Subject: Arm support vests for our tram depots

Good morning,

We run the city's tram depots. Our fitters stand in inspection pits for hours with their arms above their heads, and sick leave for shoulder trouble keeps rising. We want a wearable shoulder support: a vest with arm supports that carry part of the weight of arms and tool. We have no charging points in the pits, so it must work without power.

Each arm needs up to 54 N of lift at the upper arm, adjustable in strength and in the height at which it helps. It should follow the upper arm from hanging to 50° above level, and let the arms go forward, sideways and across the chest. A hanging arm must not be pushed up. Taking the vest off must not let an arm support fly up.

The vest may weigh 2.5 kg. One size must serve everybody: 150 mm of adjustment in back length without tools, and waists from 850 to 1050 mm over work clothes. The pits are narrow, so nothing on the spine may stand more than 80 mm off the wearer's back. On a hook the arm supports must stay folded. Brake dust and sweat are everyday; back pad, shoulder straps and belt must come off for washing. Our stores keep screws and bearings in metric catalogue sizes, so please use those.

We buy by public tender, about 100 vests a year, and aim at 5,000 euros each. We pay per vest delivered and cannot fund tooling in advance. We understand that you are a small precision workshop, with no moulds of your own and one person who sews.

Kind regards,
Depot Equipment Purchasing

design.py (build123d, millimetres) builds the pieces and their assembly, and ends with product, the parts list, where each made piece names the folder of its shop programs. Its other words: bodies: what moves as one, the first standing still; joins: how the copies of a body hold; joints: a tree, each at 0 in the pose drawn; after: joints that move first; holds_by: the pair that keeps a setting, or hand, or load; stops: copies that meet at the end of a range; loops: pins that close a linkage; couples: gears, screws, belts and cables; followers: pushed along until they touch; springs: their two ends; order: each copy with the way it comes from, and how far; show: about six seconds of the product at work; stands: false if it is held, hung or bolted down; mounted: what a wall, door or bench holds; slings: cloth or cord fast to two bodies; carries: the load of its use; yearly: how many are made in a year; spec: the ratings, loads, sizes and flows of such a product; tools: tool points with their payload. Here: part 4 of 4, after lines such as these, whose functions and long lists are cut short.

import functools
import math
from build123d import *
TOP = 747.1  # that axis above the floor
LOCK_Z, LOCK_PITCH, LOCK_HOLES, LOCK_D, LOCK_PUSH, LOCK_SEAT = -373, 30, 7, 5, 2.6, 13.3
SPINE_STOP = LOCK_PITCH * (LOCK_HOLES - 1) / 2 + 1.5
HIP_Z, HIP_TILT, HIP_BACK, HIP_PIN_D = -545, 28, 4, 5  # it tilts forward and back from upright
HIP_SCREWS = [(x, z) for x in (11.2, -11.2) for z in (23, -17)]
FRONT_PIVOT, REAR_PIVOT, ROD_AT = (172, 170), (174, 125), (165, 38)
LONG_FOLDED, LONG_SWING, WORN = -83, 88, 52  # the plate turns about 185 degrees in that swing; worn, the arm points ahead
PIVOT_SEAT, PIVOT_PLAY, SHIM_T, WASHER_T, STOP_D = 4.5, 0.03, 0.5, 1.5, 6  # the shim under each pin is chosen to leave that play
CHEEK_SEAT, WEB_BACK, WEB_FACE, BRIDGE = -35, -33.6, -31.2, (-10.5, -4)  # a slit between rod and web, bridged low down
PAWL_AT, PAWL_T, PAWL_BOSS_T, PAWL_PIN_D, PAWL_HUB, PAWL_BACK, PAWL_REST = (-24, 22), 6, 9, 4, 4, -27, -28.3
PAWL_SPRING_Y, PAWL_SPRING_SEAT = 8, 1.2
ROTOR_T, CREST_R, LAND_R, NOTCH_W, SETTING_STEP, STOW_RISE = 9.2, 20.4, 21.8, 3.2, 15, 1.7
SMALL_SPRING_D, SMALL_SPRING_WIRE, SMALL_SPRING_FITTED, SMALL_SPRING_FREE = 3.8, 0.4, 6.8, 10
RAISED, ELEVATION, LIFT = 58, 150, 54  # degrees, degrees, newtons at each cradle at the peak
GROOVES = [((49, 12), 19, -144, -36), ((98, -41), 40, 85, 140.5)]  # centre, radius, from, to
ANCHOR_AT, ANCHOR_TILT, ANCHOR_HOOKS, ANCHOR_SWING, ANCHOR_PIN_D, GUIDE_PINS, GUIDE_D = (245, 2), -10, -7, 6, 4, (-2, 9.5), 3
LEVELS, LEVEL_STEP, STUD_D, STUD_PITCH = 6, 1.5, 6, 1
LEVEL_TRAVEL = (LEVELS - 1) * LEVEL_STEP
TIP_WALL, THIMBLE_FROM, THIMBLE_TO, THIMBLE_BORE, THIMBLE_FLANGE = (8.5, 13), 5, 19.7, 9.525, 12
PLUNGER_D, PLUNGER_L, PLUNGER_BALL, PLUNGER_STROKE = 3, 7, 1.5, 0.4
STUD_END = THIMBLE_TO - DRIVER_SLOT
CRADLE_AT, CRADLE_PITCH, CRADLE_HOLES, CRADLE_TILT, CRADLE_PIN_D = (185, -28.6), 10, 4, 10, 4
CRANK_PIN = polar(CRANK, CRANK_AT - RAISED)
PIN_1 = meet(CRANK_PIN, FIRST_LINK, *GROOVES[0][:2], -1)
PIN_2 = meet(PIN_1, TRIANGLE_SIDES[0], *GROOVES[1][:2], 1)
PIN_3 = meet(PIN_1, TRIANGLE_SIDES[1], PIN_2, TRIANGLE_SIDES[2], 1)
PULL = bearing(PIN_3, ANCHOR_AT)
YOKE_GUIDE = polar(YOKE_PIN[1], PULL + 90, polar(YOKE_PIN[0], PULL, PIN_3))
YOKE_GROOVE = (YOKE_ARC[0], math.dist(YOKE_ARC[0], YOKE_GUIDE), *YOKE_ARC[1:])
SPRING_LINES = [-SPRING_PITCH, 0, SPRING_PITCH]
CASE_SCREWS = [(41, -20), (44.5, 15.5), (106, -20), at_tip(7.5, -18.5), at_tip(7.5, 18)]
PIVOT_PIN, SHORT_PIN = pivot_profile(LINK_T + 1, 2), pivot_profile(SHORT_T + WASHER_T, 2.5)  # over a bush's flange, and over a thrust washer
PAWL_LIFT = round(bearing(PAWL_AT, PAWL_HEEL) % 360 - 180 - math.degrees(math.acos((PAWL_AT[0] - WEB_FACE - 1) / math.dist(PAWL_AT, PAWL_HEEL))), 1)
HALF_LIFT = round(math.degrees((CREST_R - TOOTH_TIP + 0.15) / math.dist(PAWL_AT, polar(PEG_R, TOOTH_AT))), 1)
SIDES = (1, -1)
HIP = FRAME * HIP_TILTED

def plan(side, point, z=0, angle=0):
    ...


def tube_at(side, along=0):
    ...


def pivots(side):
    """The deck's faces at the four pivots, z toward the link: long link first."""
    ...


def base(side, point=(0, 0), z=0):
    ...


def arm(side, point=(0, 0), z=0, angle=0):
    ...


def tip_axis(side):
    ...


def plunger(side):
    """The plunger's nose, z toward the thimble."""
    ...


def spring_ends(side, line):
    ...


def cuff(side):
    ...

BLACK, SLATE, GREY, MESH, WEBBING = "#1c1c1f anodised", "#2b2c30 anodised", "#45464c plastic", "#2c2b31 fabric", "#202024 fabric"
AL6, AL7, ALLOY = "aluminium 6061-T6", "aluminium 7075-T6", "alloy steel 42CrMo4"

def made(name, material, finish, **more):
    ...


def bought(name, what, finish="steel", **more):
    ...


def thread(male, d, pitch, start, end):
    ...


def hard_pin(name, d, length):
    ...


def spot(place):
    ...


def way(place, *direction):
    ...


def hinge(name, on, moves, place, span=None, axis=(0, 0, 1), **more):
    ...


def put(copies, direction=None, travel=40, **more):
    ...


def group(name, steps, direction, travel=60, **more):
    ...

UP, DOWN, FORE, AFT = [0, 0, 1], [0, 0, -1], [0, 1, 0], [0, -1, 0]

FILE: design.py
def one_side(side):
    """Bodies, joins, joints and steps of one shoulder with its spring module."""
    hand, index = ("right", 0) if side > 0 else ("left", 1)
    own = lambda piece: f"{piece}{' left' * index}-1"
    many = lambda piece, count: [f"{piece}-{index * count + k + 1}" for k in range(count)]
    one = lambda piece: many(piece, 1)[0]
    named = lambda name: f"{hand} {name}"
    races, cages, shims, pivot_screws, cap_screws, rollers, roller_bushes = (many(p, 4) for p in ("Thrust race", "Thrust cage", "Pivot shim", "Pivot screw", "Cap screw", "Roller", "Roller bush"))
    magnets, cheeks, thrust_washers, inner, outer, washers, hub_screws, covers, case_pins, triangles, groove_pins, yoke_rollers, guide_pins, prongs, prong_screws = (many(p, 2) for p in (
        "Magnet", "Base cheek", "Thrust washer", "Bearing inner ring", "Bearing outer ring", "Hub washer", "Hub screw", "Arm cover", "Case pin", "Triangle", "Groove pin", "Yoke roller", "Guide pin",
        "Cradle prong", "Prong screw"))
    horn_pins, cuff_nuts, tracks = many("Horn pin", 2), many("Cuff nut", 2), list(zip(many("First track", 2), many("Second track", 2)))
    bushes, pins = many("Pivot bush", 2) + many("Short link bush", 2), many("Pivot pin", 2) + many("Short link pin", 2)
    cheek_screws, link_bushes, springs, case_screws = many("Cheek screw", 6), many("Link bush", 3), many("Extension spring", 3), many("Case screw", len(CASE_SCREWS))
    shell, lid, plate, rod, block, rotor, pawl = one("Arm shell"), one("Arm shell lid"), own("Swing plate"), one("Drop rod"), one("Lug block"), one("Rotor"), one("Pawl")
    cuff_cover, under_strap, over_strap = one("Cuff cover"), one("Cuff under strap"), one("Cuff strap")
    bodies = {
        "long link": [one("Long link"), *cages[:2], *bushes[:2]],
        "short link": [own("Short link"), *cages[2:], *bushes[2:], *thrust_washers],
        "swing plate": [plate, own("Plate cap"), *cap_screws[2:], *races[1::2], *shims[1::2], *pins[1::2], *pivot_screws[1::2], magnets[1], one("Nose screw"), one("Swing stop"), rod, one("Rod flange"),
                        one("Rod pin"), one("Lug pin"), block, *cheeks, *cheek_screws, one("Pawl pin"), one("Lock spring"), one("Stop block"), *horn_pins, one("Rest pad")],
        "pawl": [pawl],
        "rotor": [rotor, one("Crank pin"), *inner, *washers, *hub_screws],
        "arm": [shell, lid, *outer, *case_screws, *case_pins, *covers, one("Stop buffer"), one("Hub cap"), one("Lime rim"), *tracks[0], *tracks[1], one("Plunger body")],
        "click ball": [one("Plunger ball")],
        "first link": [one("First link"), *link_bushes[:2]],
        "triangle": [*triangles, *groove_pins, one("Link pin")],
        "first rollers": rollers[:2] + roller_bushes[:2],
        "second rollers": rollers[2:] + roller_bushes[2:],
        "yoke": [one("Yoke"), link_bushes[2], one("Yoke pin")],
        "yoke rollers": yoke_rollers,
        "anchor": [one("Anchor"), *guide_pins, *springs],
        "stud": [one("Clevis stud"), one("Anchor pin")],
        "thimble": [one("Thimble")],
        "cradle": [one("Cradle bar"), one("Cradle pin"), one("Cradle screw"), *prongs, *prong_screws, *many("Cuff screw", 4), *cuff_nuts, one("Cuff shell"), cuff_cover, one("Cuff pad"), one("Cuff lining"),
                   one("Cuff binding"), under_strap, over_strap, one("Loop tape"), one("Hook tape")],
    }
    # The wrapped bushes are sold oversize for seats of their nominal size, and are drawn as fitted
    pressed = [(one("Node pin"), "T-node-1"), (one("Spigot pin"), own("Fixed link")), *[(b, one("Long link")) for b in bushes[:2]], *[(b, own("Short link")) for b in bushes[2:]],
               (one("Swing stop"), plate), (one("Rod pin"), plate), (one("Lug pin"), block), *[(p, c) for p in (one("Pawl pin"), *horn_pins) for c in cheeks], (one("Crank pin"), rotor), *zip(outer, (shell, lid)),
               *[(p, shell) for p in case_pins], *[(b, one("First link")) for b in link_bushes[:2]], (link_bushes[2], one("Yoke")), (one("Yoke pin"), one("Yoke")), *zip(roller_bushes, rollers),
               *[(p, t) for p in (*groove_pins, one("Link pin")) for t in triangles], (one("Anchor pin"), one("Clevis stud"))]
    # The arm covers sit on peelable tape and come off for work on the springs; the machine screws go in with threadlocker, which is not listed
    glued = [(one("Cross tube"), "T-node-1"), (own("Fixed link"), one("Cross tube")), (one("End plug"), own("Fixed link")), (magnets[0], one("End plug")), (magnets[1], plate), (rod, plate),
             (one("Rod flange"), rod), (one("Stop buffer"), shell), *[(p, one("Anchor")) for p in guide_pins], *zip(covers, (shell, lid)), (one("Hub cap"), covers[side > 0]),
             (one("Rest pad"), block), *[(track, half) for pair, half in zip(tracks, (shell, lid)) for track in pair], (one("Cuff lining"), one("Cuff pad"))]
    sewn = [*[(one("Cuff binding"), layer) for layer in (cuff_cover, one("Cuff lining"))],
            (cuff_cover, one("Cuff shell")), (under_strap, cuff_cover), (over_strap, cuff_cover), (one("Loop tape"), under_strap), (one("Hook tape"), over_strap)]
    joins = [[*pair, kind] for kind, pairs in (("press", pressed), ("glue", glued), ("sew", sewn)) for pair in pairs]
    on_deck, plumb = pivots(side), (0, 0, side)
    joints = [
        hinge(named("shoulder swing"), "frame", named("long link"), on_deck[0], [0, LONG_SWING], plumb, holds_by="hand"),  # the wearer's arm leads it; folded, the magnets hold it
        hinge(named("plate pivot"), named("long link"), named("swing plate"), on_deck[1], None, plumb),
        hinge(named("short link pivot"), "frame", named("short link"), plan(side, REAR_PIVOT), None, plumb),
        hinge(named("lock lever"), named("swing plate"), named("pawl"), base(side, PAWL_AT), [0, PAWL_LIFT], (0, 0, -1)),
        # It is set with the arm hanging, where the springs hardly turn the rotor: the lever is pressed to the guard, and a thumb moves the rotor's tab.
        # The notch past the top setting stows the arm. Only with the arm raised and the springs short can the lever free the rotor altogether,
        # which then goes down with the arm, without lift; that travel is not listed
        hinge(named("angle setting"), named("swing plate"), named("rotor"), base(side), [-2 * SETTING_STEP, SETTING_STEP], after={named("elevation"): -ELEVATION, named("lock lever"): HALF_LIFT},
              holds_by=[pawl, rotor]),
        # It runs on the rotor's journals. Its range is given in the top setting, and is the same in the others
        hinge(named("elevation"), named("swing plate"), named("arm"), base(side), [-ELEVATION, 0], after={named("angle setting"): 0}),
        hinge(named("crank pin"), named("rotor"), named("first link"), arm(side, CRANK_PIN)),
        hinge(named("triangle pin"), named("first link"), named("triangle"), arm(side, PIN_1)),
        hinge(named("first groove"), named("arm"), named("first rollers"), arm(side, GROOVES[0][0])),  # rollers in an arc groove, as a hinge at its centre
        hinge(named("second groove"), named("arm"), named("second rollers"), arm(side, GROOVES[1][0])),
        hinge(named("yoke groove"), named("arm"), named("yoke rollers"), arm(side, YOKE_GROOVE[0])),
        hinge(named("yoke pivot"), named("triangle"), named("yoke"), arm(side, PIN_3)),
        hinge(named("force level"), named("arm"), named("thimble"), tip_axis(side), [-360 * LEVEL_TRAVEL / STUD_PITCH, 0], (0, 0, -1), holds_by=[one("Plunger ball"), one("Thimble")]),
        {"name": named("level click"), "type": "slide", "on": named("arm"), "moves": named("click ball"), "at": spot(plunger(side)), "axis": way(plunger(side), 0, 0, -1), "range": [0, PLUNGER_STROKE]},
        {"name": named("anchor slide"), "type": "slide", "on": named("arm"), "moves": named("stud"), "at": spot(tip_axis(side)), "axis": way(tip_axis(side), 0, 0, 1), "range": [-LEVEL_TRAVEL, 0]},
        hinge(named("anchor pivot"), named("stud"), named("anchor"), arm(side, ANCHOR_AT), [-2, ANCHOR_SWING]),
        hinge(named("cradle tilt"), named("arm"), named("cradle"), arm(side, CRADLE_AT), [-2 * CRADLE_TILT, 0], holds_by="hand"),
    ]
    across = way(base(side), 0, 0, 1)
    loops = [{"between": [named("short link"), named("swing plate")], "at": spot(on_deck[3]), "axis": UP},
             {"between": [named("first rollers"), named("triangle")], "at": spot(arm(side, PIN_1)), "axis": across},
             {"between": [named("second rollers"), named("triangle")], "at": spot(arm(side, PIN_2)), "axis": across},
             {"between": [named("yoke rollers"), named("yoke")], "at": spot(arm(side, YOKE_GUIDE)), "axis": across}]
    stops = [(named("shoulder swing"), 0, plate, one("End plug")), (named("shoulder swing"), LONG_SWING, one("Long link"), one("Swing stop")),
             (named("elevation"), 0, one("Stop block"), one("Stop buffer")), (named("elevation"), -ELEVATION, shell, one("Rest pad")),
             *[(named("angle setting"), k * SETTING_STEP, rotor, pawl) for k in (-2, 1)], (named("anchor slide"), -LEVEL_TRAVEL, one("Anchor pin"), shell)]
    seat = base(side, (WEB_FACE - PAWL_SPRING_SEAT, PAWL_SPRING_Y))
    sprung = [{"copy": one("Lock spring"), "from": [named("swing plate"), spot(seat)], "to": [named("pawl"), spot(seat * Pos(SMALL_SPRING_FITTED, 0))]}]
    sprung += [{"copy": copy, "from": [named("anchor"), spot(b)], "to": [named("yoke"), spot(a)]} for copy, (a, b) in zip(springs, (spring_ends(side, line) for line in SPRING_LINES))]
    couples = [{"follows": named("anchor slide"), "drive": named("force level"), "ratio": STUD_PITCH / 360, "between": [one("Clevis stud"), one("Thimble")]}]

    plus, minus, outward, inward = across, way(base(side), 0, 0, -1), way(base(side), 0, 0, side), way(base(side), 0, 0, -side)
    along_tube, to_tip, over_cuff = way(tube_at(side), 0, 0, 1), way(tip_axis(side), 0, 0, 1), way(cuff(side), 0, 1, 0)
    link_steps = [put(own("Fixed link")), put(one("Cross tube"), way(tube_at(side), 0, 0, -1)), put(one("Spigot pin"), UP), put(one("End plug"), along_tube), put(magnets[0], along_tube)]
    tube_steps = [*group(named("cross tube"), link_steps, along_tube), put(one("Node pin"), UP)]
    shoulder_steps = [
        put([shims[2], races[2]], DOWN), put(cages[2], DOWN), *group(named("short link"), [put(own("Short link")), put(bushes[2:], DOWN)], DOWN),
        put(thrust_washers[0], DOWN), put(pins[2], DOWN), put(pivot_screws[2], UP), put(cages[3], UP), put(races[3], UP),
        *group(named("swing plate"), [put(plate), put(magnets[1], way(tube_at(side), 0, 0, -1)), put(one("Swing stop"), UP), put(one("Nose screw"), AFT)], UP),
        put(shims[3], DOWN), put(thrust_washers[1], DOWN), put(pins[3], DOWN), put(pivot_screws[3], UP),
        put(shims[:2] + races[:2], UP), put(cages[:2], UP), *group(named("long link"), [put(one("Long link")), put(bushes[:2], UP)], UP), put(pins[:2], UP), put(pivot_screws[:2], DOWN),
        put(own("Head cap"), UP), put(own("Plate cap"), UP), put(cap_screws, DOWN),
        *group(named("rod"), [put(rod), put(one("Rod flange"), UP)], DOWN), put(one("Rod pin"), outward)]
    crank = [put(rotor), *group(named("first link"), [put(one("First link")), put(link_bushes[:2], plus)], way(base(side), 1, 0, 0)), put(one("Crank pin"), plus)]
    base_steps = [put(block), put(cheeks[0], minus), put(cheek_screws[:3], minus), put([one("Pawl pin"), *horn_pins], plus), put(one("Stop block"), plus),
                  put(one("Rest pad"), DOWN), put(one("Lock spring"), way(base(side), 1, 0, 0), 8), put(pawl, plus),
                  *group(named("crank"), crank, plus), put(cheeks[1], plus), put(cheek_screws[3:], plus),
                  *group(named("triangle"), [put(triangles[0]), put([*groove_pins, one("Link pin")], plus)], minus),
                  *group(named("yoke"), [put(one("Yoke")), put([link_bushes[2], one("Yoke pin")], plus)], plus), put(triangles[1], plus)]
    anchor_steps = [put(one("Anchor")), put(one("Clevis stud"), to_tip), put(one("Anchor pin"), plus)]
    tip_steps = [put(one("Lime rim")), *group(named("anchor"), anchor_steps, way(tip_axis(side), 0, 0, -1), 30), put(one("Thimble"), to_tip)]
    roller_steps = [group(named(f"roller {k + 1}"), [put(rollers[k]), put(roller_bushes[k], plus)], plus) for k in range(4)]
    # The springs are drawn on with a hook, at the lightest level and with the crank on its dead centre (90 N each); the guide pins follow. The steps give only the end places
    spring_steps = [put(springs[k], path=[way(arm(side, angle=PULL), 0, aside, 0), way(arm(side), 0, 0, 40)]) for k, aside in ((2, -6), (0, 4))] + [put(springs[1], plus)]
    along_cuff = way(cuff(side), 0, 0, 1)
    cradle_steps = [put(one("Cradle bar")), put(prongs, inward), put(prong_screws, outward)]
    cuff_layers = [put(cuff_cover), put(one("Cuff shell"), along_cuff, 140), put(cuff_nuts, over_cuff), put(one("Cuff pad"), along_cuff, 140), put(one("Cuff lining"), along_cuff, 140),
                   put(one("Cuff binding"), in_place="wound")]
    cuff_steps = [*group(named("cuff"), cuff_layers, over_cuff, 120), put(many("Cuff screw", 4), way(cuff(side), 0, -1, 0)),
                  *group(named("under strap"), [put(under_strap), put(one("Loop tape"), along_cuff)], along_cuff), *group(named("cuff strap"), [put(over_strap), put(one("Hook tape"), along_cuff)], along_cuff)]
    module_steps = [put(shell), put([inner[0], outer[0]], plus), put([*case_pins, one("Stop buffer"), *tracks[0]], plus), *roller_steps[0], *roller_steps[2], put(yoke_rollers[0], plus),
                    *group(named("tip"), tip_steps, plus), *group(named("base"), base_steps, plus), *roller_steps[1], *roller_steps[3], put(yoke_rollers[1], plus),
                    *spring_steps, *group(named("lid"), [put(lid), put([inner[1], outer[1]], minus), put(list(tracks[1]), minus)], plus), put(case_screws, plus), put(guide_pins, plus),
                    put([one("Plunger body"), one("Plunger ball")], outward),
                    put(washers[0], minus), put(hub_screws[0], minus), put(washers[1], plus), put(hub_screws[1], plus), put(covers[0], minus), put(covers[1], plus), put(one("Hub cap"), outward),
                    *group(named("cradle"), cradle_steps, way(arm(side), 0, -1, 0)), put(one("Cradle pin"), outward), put(one("Cradle screw"), way(cuff(side), 0, -1, 0)), *cuff_steps]
    shoulder_steps += [*group(named("module"), module_steps, DOWN, 80), put(one("Lug pin"), outward)]
    return {"bodies": {named(name): copies for name, copies in bodies.items()}, "joins": joins, "joints": joints, "loops": loops, "springs": sprung, "couples": couples,
            "followers": [{"joint": named("level click"), "between": [one("Plunger ball"), one("Thimble")], "toward": -1}],
            "stops": [{"joint": joint, "at": at, "between": pair} for joint, at, *pair in stops], "tube": tube_steps, "shoulder": shoulder_steps}


RIGHT, LEFT = one_side(1), one_side(-1)
both = lambda key: RIGHT[key] + LEFT[key]
moves = lambda name, value: {f"{hand} {name}": value for hand in ("right", "left")}
# Back plate and belt stiffener lie in zipped pockets, so that harness and belt come off for washing
SEWN = [("Back pad cover-1", "Back pad cover-2"), *[(f"{piece}-1", "Back pad cover-1") for piece in ("Back panel", "Back pad zip")],
        *[(f"{piece}-1", "Back panel-1") for piece in ("Back pad zip", "Back patch", "Panel binding")], *[(f"{piece}-1", "Belt mesh-1") for piece in ("Belt zip", "Belt binding", "Window binding")],
        *[(f"Belt {piece}-1", "Belt binding-1") for piece in ("lining", "zip")], *[(f"{piece}-1", "Cushion top-1") for piece in ("Cushion bottom", "Neck band", "End band", "End band left")]]
for k, name in ((1, ""), (2, " left")):
    SEWN += [(f"Shoulder facing{name}-1", other) for other in ("Back pad cover-2", f"Shoulder webbing{name}-1", f"Chest strap{name}-1", f"Webbing tab-{k + 2}")]
    SEWN += [("Belt mesh-1", other) for other in (f"Webbing tab-{k}", f"Belt loop-{k}", f"Waist strap{name}-1")]
    SEWN += [(f"Shoulder binding{name}-1", f"Shoulder {layer}{name}-1") for layer in ("facing", "lining")]
    SEWN += [(f"Buckle socket-{k}", f"Webbing tab-{k}"), (f"Ladder lock-{k}", f"Webbing tab-{k + 2}"), (f"Buckle plug-{k}", f"Side strap{name}-1")]
LAMINATED = [(f"{piece} lining{name}-1", f"{piece} pad{name}-1") for piece, name in (("Belt", ""), ("Shoulder", ""), ("Shoulder", " left"))]
SEWN += [("Buckle socket-3", "Chest strap left-1")]
# These straps are only wound round the bars of their adjusters, and hold by friction
REEVED = [("Waist strap-1", "Waist buckle plug-1"), ("Waist strap left-1", "Waist buckle socket-1"), ("Chest strap-1", "Buckle plug-3"), ("Side strap-1", "Ladder lock-1"), ("Side strap left-1", "Ladder lock-2")]
LACED = [(cord, other) for cord in ("Neck cord-1", "Neck cord left-1") for other in ("Neck plate-1", "Cushion top-1")]
BELT_SCREWS, BELT_NUTS = ([f"{piece}-{k + 1}" for k in range(len(HIP_SCREWS))] for piece in ("Belt screw", "Belt nut"))
RIVET, CORD = "blind rivet 3 x 6, dome, aluminium, grip 1.5 to 3.5", "elastic cord 2.5 mm, black, 260 long"
BUCKLE_25, BUCKLE_38 = "side-release buckle 25 mm, acetal, black", "dual-adjust side-release buckle 38 mm, acetal, black"
BINDING, PLUNGER = "binding tape 18 mm, black, sew-on", "ball plunger M3 x 7, slot, steel, 1.5 to 3 N"
LINED = "mild steel strip with sintered bronze and PTFE lining"
BEARING, THRUST = "flanged ball bearing F6800-2RS, 10 x 19 x 5", "needle thrust bearing AXK 0619 with two AS washers, 6 x 19 x 4"


def arms(elevation, setting):
    return {**moves("elevation", elevation), **moves("angle setting", setting), **moves("anchor pivot", ANCHOR_SWING * -elevation / ELEVATION)}


def notch(setting):
    return [(moves("lock lever", HALF_LIFT), 0.15), (arms(-ELEVATION, setting), 0.3), (moves("lock lever", 0), 0.15)]


SHOW = [({"spine lock": LOCK_PUSH}, 0.2), ({"spine length": -LOCK_PITCH}, 0.4), ({"spine lock": 0}, 0.2),  # the back is set to the wearer
        ({**moves("shoulder swing", WORN), **arms(-ELEVATION, 0), "hip tilt": HIP_TILT}, 1.3), *notch(-SETTING_STEP),  # with the arms hanging, the lift is set one notch lower
        ({**moves("shoulder swing", 60), **arms(0, -SETTING_STEP), **moves("cradle tilt", -CRADLE_TILT)}, 1.1),  # working overhead; the notch stays
        ({**moves("shoulder swing", 68), **arms(-45, -SETTING_STEP)}, 0.5), ({**moves("shoulder swing", WORN), **arms(0, -SETTING_STEP)}, 0.5), (arms(-ELEVATION, -SETTING_STEP), 0.9), *notch(0),
        ({**moves("shoulder swing", 0), **arms(0, 0), **moves("cradle tilt", 0), "hip tilt": 0}, 1.2)]  # folded away

product = {
    "name": "Passive shoulder-support vest exoskeleton",
    "yearly": 100,
    "pieces": {
        **made("T-node", AL6, BLACK), **made("Node cover", "ABS", "#36373c plastic"), **made("Neck plate", "PETG", "black plastic"),
        **made("Upper spine", AL7, "#343434 anodised"), **made("Lower spine", AL7, "#343434 anodised"),
        **made("Guide plug", "acetal (POM)", "black plastic"), **made("Collar", "ABS", "black plastic"), **made("Collar foot", "ABS", "black plastic"),
        **made("Lock sleeve", "ABS", "#dcf04a plastic"), **made("Lock pin", "stainless steel 303", "stainless steel"), **made("Lock spring", "stainless steel 304", "stainless steel"),
        **made("Saddle", "ABS", "#36373c plastic"), **made("Back plate", AL6, BLACK), **made("Spine key", "stainless steel 303", "stainless steel"),
        **made("Foot socket", AL6, BLACK), **made("Hip bracket", "ABS", GREY),
        **made("Cross tube", AL7, BLACK), **made("End plug", AL6, BLACK),
        **made("Fixed link", AL7, BLACK), **made("Fixed link left", AL7, BLACK),
        **made("Swing plate", AL7, BLACK), **made("Swing plate left", AL7, BLACK),
        **made("Head cap", "ABS", "#2b2b2f plastic"), **made("Head cap left", "ABS", "#2b2b2f plastic"), **made("Plate cap", "ABS", "#2b2b2f plastic"), **made("Plate cap left", "ABS", "#2b2b2f plastic"),
        **made("Long link", AL7, BLACK), **made("Short link", AL7, BLACK), **made("Short link left", AL7, BLACK),
        **made("Pivot pin", ALLOY, "blackened steel", threads=[thread(False, 3, 0.5, (0, 0, PIVOT_PIN[0][1]), (0, 0, PIVOT_PIN[-1][1]))]),
        **made("Short link pin", ALLOY, "blackened steel", threads=[thread(False, 3, 0.5, (0, 0, SHORT_PIN[0][1]), (0, 0, SHORT_PIN[-1][1]))]),
        **made("Drop rod", AL7, BLACK), **made("Rod flange", AL6, BLACK), **made("Lug block", AL7, SLATE), **made("Base cheek", AL7, SLATE),
        **made("Pawl", ALLOY, "#f59a1e paint"), **made("Stop buffer", "TPU", "black rubber"), **made("Rotor", ALLOY, "blackened steel"),
        **made("Stop block", AL7, SLATE), **made("Rest pad", "rubber", "black rubber"), **made("First track", "spring steel", "steel"), **made("Second track", "spring steel", "steel"),
        **made("Arm shell", AL7, BLACK), **made("Arm shell lid", AL7, BLACK), **made("Arm cover", "ABS", GREY), **made("Hub cap", "ABS", GREY), **made("Lime rim", "ABS", "#dcf04a plastic"),
        **made("First link", AL7, BLACK), **made("Triangle", AL7, BLACK), **made("Yoke", ALLOY, "blackened steel"), **made("Anchor", ALLOY, "blackened steel"),
        **made("Crank pin", ALLOY, "steel"), **made("Link pin", ALLOY, "steel"), **made("Groove pin", ALLOY, "steel"),
        **made("Roller", ALLOY, "steel"), **made("Yoke roller", "acetal (POM)", "black plastic"), **made("Extension spring", "spring steel", "steel"),
        **made("Clevis stud", ALLOY, "blackened steel", threads=[thread(True, STUD_D, STUD_PITCH, (0, 0, 6.6), (0, 0, STUD_END))]),
        **made("Thimble", "phosphor bronze", "bronze", threads=[thread(False, STUD_D, STUD_PITCH, (0, 0, THIMBLE_FROM), (0, 0, THIMBLE_TO))]),
        **made("Cradle bar", AL7, SLATE), **made("Cradle prong", AL7, SLATE), **made("Cradle pin", ALLOY, "zinc steel"), **made("Cuff nut", "stainless steel 304", "stainless steel"),
        **made("Cuff lining", "fabric", MESH), **made("Belt lining", "fabric", MESH), **made("Shoulder lining", "fabric", MESH), **made("Shoulder lining left", "fabric", MESH),
        **made("Cuff shell", "PP", "black plastic"), **made("Cuff cover", "fabric", WEBBING), **made("Cuff pad", "foam", MESH), **made("Cuff strap", "fabric", WEBBING), **made("Cuff under strap", "fabric", WEBBING),
        **made("Belt stiffener", AL7, "#343434 anodised"), **made("Window binding", "fabric", WEBBING), **made("Panel binding", "fabric", WEBBING), **made("Chest strap left", "fabric", WEBBING),
        **made("Back pad core", "foam", "grey foam"), **made("Back pad cover", "fabric", WEBBING), **made("Back panel", "fabric", MESH), **made("Back patch", "fabric", WEBBING),
        **made("Neck cushion", "foam", "grey foam"), **made("Cushion top", "fabric", MESH), **made("Cushion bottom", "fabric", MESH),
        **made("Neck band", "fabric", WEBBING), **made("End band", "fabric", WEBBING), **made("End band left", "fabric", WEBBING),
        **made("Shoulder facing", "fabric", WEBBING), **made("Shoulder facing left", "fabric", WEBBING), **made("Waist strap left", "fabric", WEBBING),
        **made("Shoulder pad", "foam", WEBBING), **made("Shoulder pad left", "foam", WEBBING), **made("Shoulder webbing", "fabric", MESH), **made("Shoulder webbing left", "fabric", MESH),
        **made("Chest strap", "fabric", WEBBING), **made("Belt pad", "foam", WEBBING), **made("Belt mesh", "fabric", MESH), **made("Belt loop", "fabric", WEBBING), **made("Waist strap", "fabric", WEBBING),
        **made("Webbing tab", "fabric", WEBBING), **made("Side strap", "fabric", WEBBING), **made("Side strap left", "fabric", WEBBING),
        **bought("Neck screw", "ISO10642 M3x8", "blackened steel"), **bought("Case screw", "ISO10642 M3x20", "blackened steel"), **bought("Cap screw", "TAPPING 2.9x9.5", "blackened steel"),
        **bought("Saddle screw", "ISO7380 M4x35", "stainless steel"), **bought("Hub screw", "ISO7380 M4x8", "stainless steel"), **bought("Prong screw", "ISO7380 M4x14", "stainless steel"),
        **bought("Cheek screw", "ISO7380 M3x6", "blackened steel"), **bought("Cuff screw", "ISO7380 M3x8", "blackened steel"), **bought("Cradle screw", "ISO4026 M3x5", "stainless steel"),
        **bought("Belt screw", "ISO7380 M3x6", "stainless steel"), **bought("Belt nut", "ISO4035 M3", "stainless steel"), **bought("Horn pin", "ISO2338 2.5x12"),
        **bought("Plunger body", PLUNGER, "zinc steel", material="mild steel", grams=0.29, threads=[thread(True, PLUNGER_D, 0.5, (0, 0, -PLUNGER_L), (0, 0, 0))]),
        **bought("Plunger ball", PLUNGER, "hardened steel", material="hardened steel", grams=0.014),
        **bought("Hub washer", "large washer M4, 4.3 x 12 x 1, ISO 7093", "blackened steel", material="steel", grams=0.8),
        **bought("Node pin", "ISO2338 4x22"), **bought("Hip pin", "ISO2338 5x50"), **bought("Rod pin", "ISO2338 3x24"), **bought("Lug pin", "ISO2338 3x16"), **bought("Plug pin", "ISO2338 3x6"),
        **bought("Spigot pin", "ISO2338 3x18"), **bought("Case pin", "ISO2338 2.5x22"), **bought("Nose screw", "ISO7380 M4x6", "stainless steel"),
        **hard_pin("Swing stop", STOP_D, 14), **hard_pin("Pawl pin", PAWL_PIN_D, 12), **hard_pin("Anchor pin", ANCHOR_PIN_D, 22), **hard_pin("Yoke pin", GUIDE_D, 22),
        **bought("Guide pin", "ISO2338 3x22"), **bought("Magnet", "MAGNET 8x4", "nickel"), **bought("Pivot screw", "ISO10642 M3x8", "blackened steel"),
        **bought("Foot rivet", RIVET, "aluminium", material="aluminium AlMg3.5", grams=0.13, set=True), **bought("Rivet mandrel", RIVET, "zinc steel", material="mild steel", grams=0.17, set=True),
        **bought("Neck cord", CORD, WEBBING, material="fabric", grams=1.2, flexible=True), **bought("Neck cord left", CORD, WEBBING, material="fabric", grams=1.2, flexible=True),
        **bought("Thrust race", THRUST, material="bearing steel", grams=2), **bought("Thrust cage", THRUST, material="bearing steel", grams=3),
        **bought("Bearing inner ring", BEARING, material="bearing steel", grams=2.4), **bought("Bearing outer ring", BEARING, material="bearing steel", grams=3.6),
        **bought("Pivot bush", "flanged composite bush 6 x 8 x 4, flange 12", "tin-plated steel", material=LINED, grams=1.1),
        **bought("Link bush", "wrapped composite bush 8 x 10 x 5", "tin-plated steel", material=LINED, grams=1.05),
        **bought("Short link bush", "wrapped composite bush 6 x 8 x 4", "tin-plated steel", material=LINED, grams=0.65),
        **bought("Roller bush", "wrapped composite bush 5 x 7 x 4", "tin-plated steel", material=LINED, grams=0.56),
        **bought("Thrust washer", "self-lubricating polymer thrust washer 8 x 15 x 1.5", "dark grey plastic", material="PA6-GF30", grams=0.3),
        **bought("Pivot shim", "shim ring 3 x 6 x 0.5, DIN 988, chosen from 0.1 to 1", material="steel", grams=0.08),
        **bought("Belt binding", BINDING, WEBBING, material="fabric", grams=4.3, flexible=True), **bought("Cuff binding", BINDING, WEBBING, material="fabric", grams=1.8, flexible=True),
        **bought("Shoulder binding", BINDING, WEBBING, material="fabric", grams=1.8, flexible=True), **bought("Shoulder binding left", BINDING, WEBBING, material="fabric", grams=1.8, flexible=True),
        **bought("Hook tape", "hook tape 25 mm, black, sew-on", WEBBING, material="fabric", grams=0.3, flexible=True), **bought("Loop tape", "loop tape 25 mm, black, sew-on", WEBBING, material="fabric", grams=0.8, flexible=True),
        **bought("Buckle socket", BUCKLE_25, "black plastic", material="pom", grams=3.2), **bought("Buckle plug", BUCKLE_25, "black plastic", material="pom", grams=2.8),
        **bought("Waist buckle socket", BUCKLE_38, "black plastic", material="pom", grams=8), **bought("Waist buckle plug", BUCKLE_38, "black plastic", material="pom", grams=6),
        **bought("Ladder lock", "ladder lock buckle 25 mm, acetal, black", "black plastic", material="pom", grams=2),
        **bought("Belt zip", "nylon coil zip no. 5, 410 mm, with two sliders", "black plastic", material="nylon", grams=7.5, flexible=True),
        **bought("Back pad zip", "nylon coil zip no. 5, 280 mm, with two sliders", "black plastic", material="nylon", grams=5.5, flexible=True),
    },
    "bodies": {
        "frame": ["T-node-1"],
        "lock sleeve": ["Lock sleeve-1", "Lock pin-1"],
        "lower spine": ["Lower spine-1", "Guide plug-1", "Plug pin-1", "Plug pin-2", "Foot socket-1", "Foot rivet-1", "Foot rivet-2", "Rivet mandrel-1", "Rivet mandrel-2", "Hip pin-1"],
        "hip belt": ["Hip bracket-1", "Belt pad-1", "Belt stiffener-1", "Belt mesh-1", "Window binding-1", "Belt zip-1", "Waist buckle socket-1", "Waist buckle plug-1", "Waist strap-1", "Waist strap left-1",
                     "Belt lining-1", "Belt binding-1", *BELT_SCREWS, *BELT_NUTS, *[f"{piece}-{k}" for piece in ("Belt loop", "Webbing tab", "Buckle socket", "Buckle plug") for k in (1, 2)]],
        **RIGHT["bodies"], **LEFT["bodies"],
    },
    "joins": [["Upper spine-1", "T-node-1", "glue"], ["Collar-1", "Upper spine-1", "glue"], ["Collar foot-1", "Upper spine-1", "glue"], *[[f"Plug pin-{k}", "Lower spine-1", "press"] for k in (1, 2)],
              ["Lock pin-1", "Lock sleeve-1", "glue"], ["Lower spine-1", "Foot socket-1", "glue"], ["Hip pin-1", "Foot socket-1", "press"],
              *[[f"Rivet mandrel-{k}", f"Foot rivet-{k}", "crimp"] for k in (1, 2)], *[[*pair, "tie"] for pair in REEVED],
              *[[*pair, "sew"] for pair in SEWN], *[[*pair, "glue"] for pair in LAMINATED], *[[*pair, "tie"] for pair in LACED], *both("joins")],
    "joints": [
        {"name": "spine lock", "type": "slide", "on": "frame", "moves": "lock sleeve", "at": [0, 0, TOP + LOCK_Z], "axis": FORE, "range": [0, LOCK_PUSH + 0.25]},
        {"name": "spine length", "type": "slide", "on": "frame", "moves": "lower spine", "at": [0, 0, TOP + LOCK_Z], "axis": DOWN, "range": [-SPINE_STOP, SPINE_STOP],
         "after": {"spine lock": LOCK_PUSH}, "holds_by": ["Lock pin-1", "Lower spine-1"]},
        hinge("hip tilt", "lower spine", "hip belt", HIP, [0, HIP_TILT + HIP_BACK], (1, 0, 0), holds_by="hand"),
        *both("joints")],
    "stops": both("stops"),
    "loops": both("loops"),
    "couples": both("couples"),
    "followers": both("followers"),
    "springs": [{"copy": "Lock spring-3", "from": ["frame", [0, -LOCK_SEAT, TOP + LOCK_Z]], "to": ["lock sleeve", [0, -LOCK_SEAT - SMALL_SPRING_FITTED, TOP + LOCK_Z]]}, *both("springs")],
    "slings": [[strap, "frame", "hip belt"] for strap in ("Side strap-1", "Side strap left-1")],
    "order": [
        put("Node cover-1"), put("T-node-1", UP, 70), *both("tube"),
        *group("spine", [put("Upper spine-1"), *group("lower spine", [put("Lower spine-1"), put("Guide plug-1", UP, 60), put("Plug pin-1", [1, 0, 0]), put("Plug pin-2", [-1, 0, 0])], DOWN, 170),
                         put("Collar foot-1", DOWN, 180), put("Spine key-1", [-1, 0, 0]), put("Lock spring-3", AFT), put("Lock sleeve-1", UP, 400), put("Collar-1", UP, 400), put("Lock pin-1", FORE),
                         put("Foot socket-1", DOWN), *[put([f"Foot rivet-{k}", f"Rivet mandrel-{k}"], AFT, 10) for k in (1, 2)]], DOWN, 70),
        put("Neck plate-1", UP), put([f"Neck screw-{k}" for k in (1, 2, 3)], UP), *both("shoulder"),
        *group("hip belt", [put("Hip bracket-1"), put("Belt stiffener-1", way(HIP, 0, 1, 0)), put(BELT_SCREWS, way(HIP, 0, -1, 0)), put(BELT_NUTS, way(HIP, 0, 1, 0)),
                            put("Belt pad-1", way(HIP, 0, 1, 0), 20), put("Belt lining-1", way(HIP, 0, 0, 1), 140),
                            put("Belt mesh-1", in_place="wound"), put("Belt binding-1", in_place="wound"),  # the belt is sewn first and drawn over the stiffener; here its layers are laid on
                            put(["Belt zip-1", "Window binding-1"], way(HIP, 0, -1, 0)), put("Belt loop-1", way(HIP, 1, -0.5, 0)), put("Belt loop-2", way(HIP, -1, -0.5, 0))], FORE),
        put("Hip pin-1", [1, 0, 0], 60),
        *group("harness", [put("Back pad core-1"), put("Back pad cover-1", AFT), put("Back pad cover-2", FORE),
                           put("Back plate-1", AFT), put("Back panel-1", AFT), put(["Back patch-1", "Panel binding-1"], AFT), put("Back pad zip-1", AFT),
                           put(["Shoulder facing-1", "Shoulder facing left-1"], FORE, 30), put("Shoulder pad-1", [1, 0, 0], 150), put("Shoulder pad left-1", [-1, 0, 0], 150),
                           put("Shoulder lining-1", [1, 0, 0], 150), put("Shoulder lining left-1", [-1, 0, 0], 150), put(["Shoulder binding-1", "Shoulder binding left-1"], in_place="wound"),
                           put(["Shoulder webbing-1", "Shoulder webbing left-1"], UP, 180)], FORE, 30),
        put("Saddle-1", AFT), put(["Saddle screw-1", "Saddle screw-2"], AFT),
        *group("neck cushion", [put("Neck cushion-1"), put("Cushion bottom-1", DOWN), put("Cushion top-1", UP), put(["Neck band-1", "End band-1", "End band left-1"], UP)], UP, 80),
        put(["Neck cord-1", "Neck cord left-1"], in_place="tied"),
        put(["Waist buckle socket-1", "Waist buckle plug-1"], FORE), put(["Waist strap-1", "Waist strap left-1"], in_place="threaded"),
        *[put([f"Buckle socket-{k}", f"Buckle plug-{k}"], FORE) for k in (1, 2, 3)], put(["Ladder lock-1", "Ladder lock-2"], FORE),
        put(["Chest strap-1", "Chest strap left-1", *[f"Webbing tab-{k}" for k in (1, 2, 3, 4)]], in_place="threaded"),
        put(["Side strap-1", "Side strap left-1"], in_place="threaded"),
    ],
    "show": [{"move": move, "seconds": seconds} for move, seconds in SHOW],
    # The vest is passive: springs give the lift, and it has no motor, sensor, board, cell or cable.
    "tools": [{"on": f"Cuff shell-{k + 1}", "at": spot(cuff(side)), "payload_kg": round(LIFT / 9.81, 1)} for k, side in enumerate(SIDES)],
    "stands": False,
    "mounted": ["Back plate-1"],  # the wearer carries it by back pad, shoulder straps and belt
    "carries": [{"on": [f"Cuff shell-{k}"], "newtons": LIFT} for k in (1, 2)],
    "spec": {"grams": 2500},
}
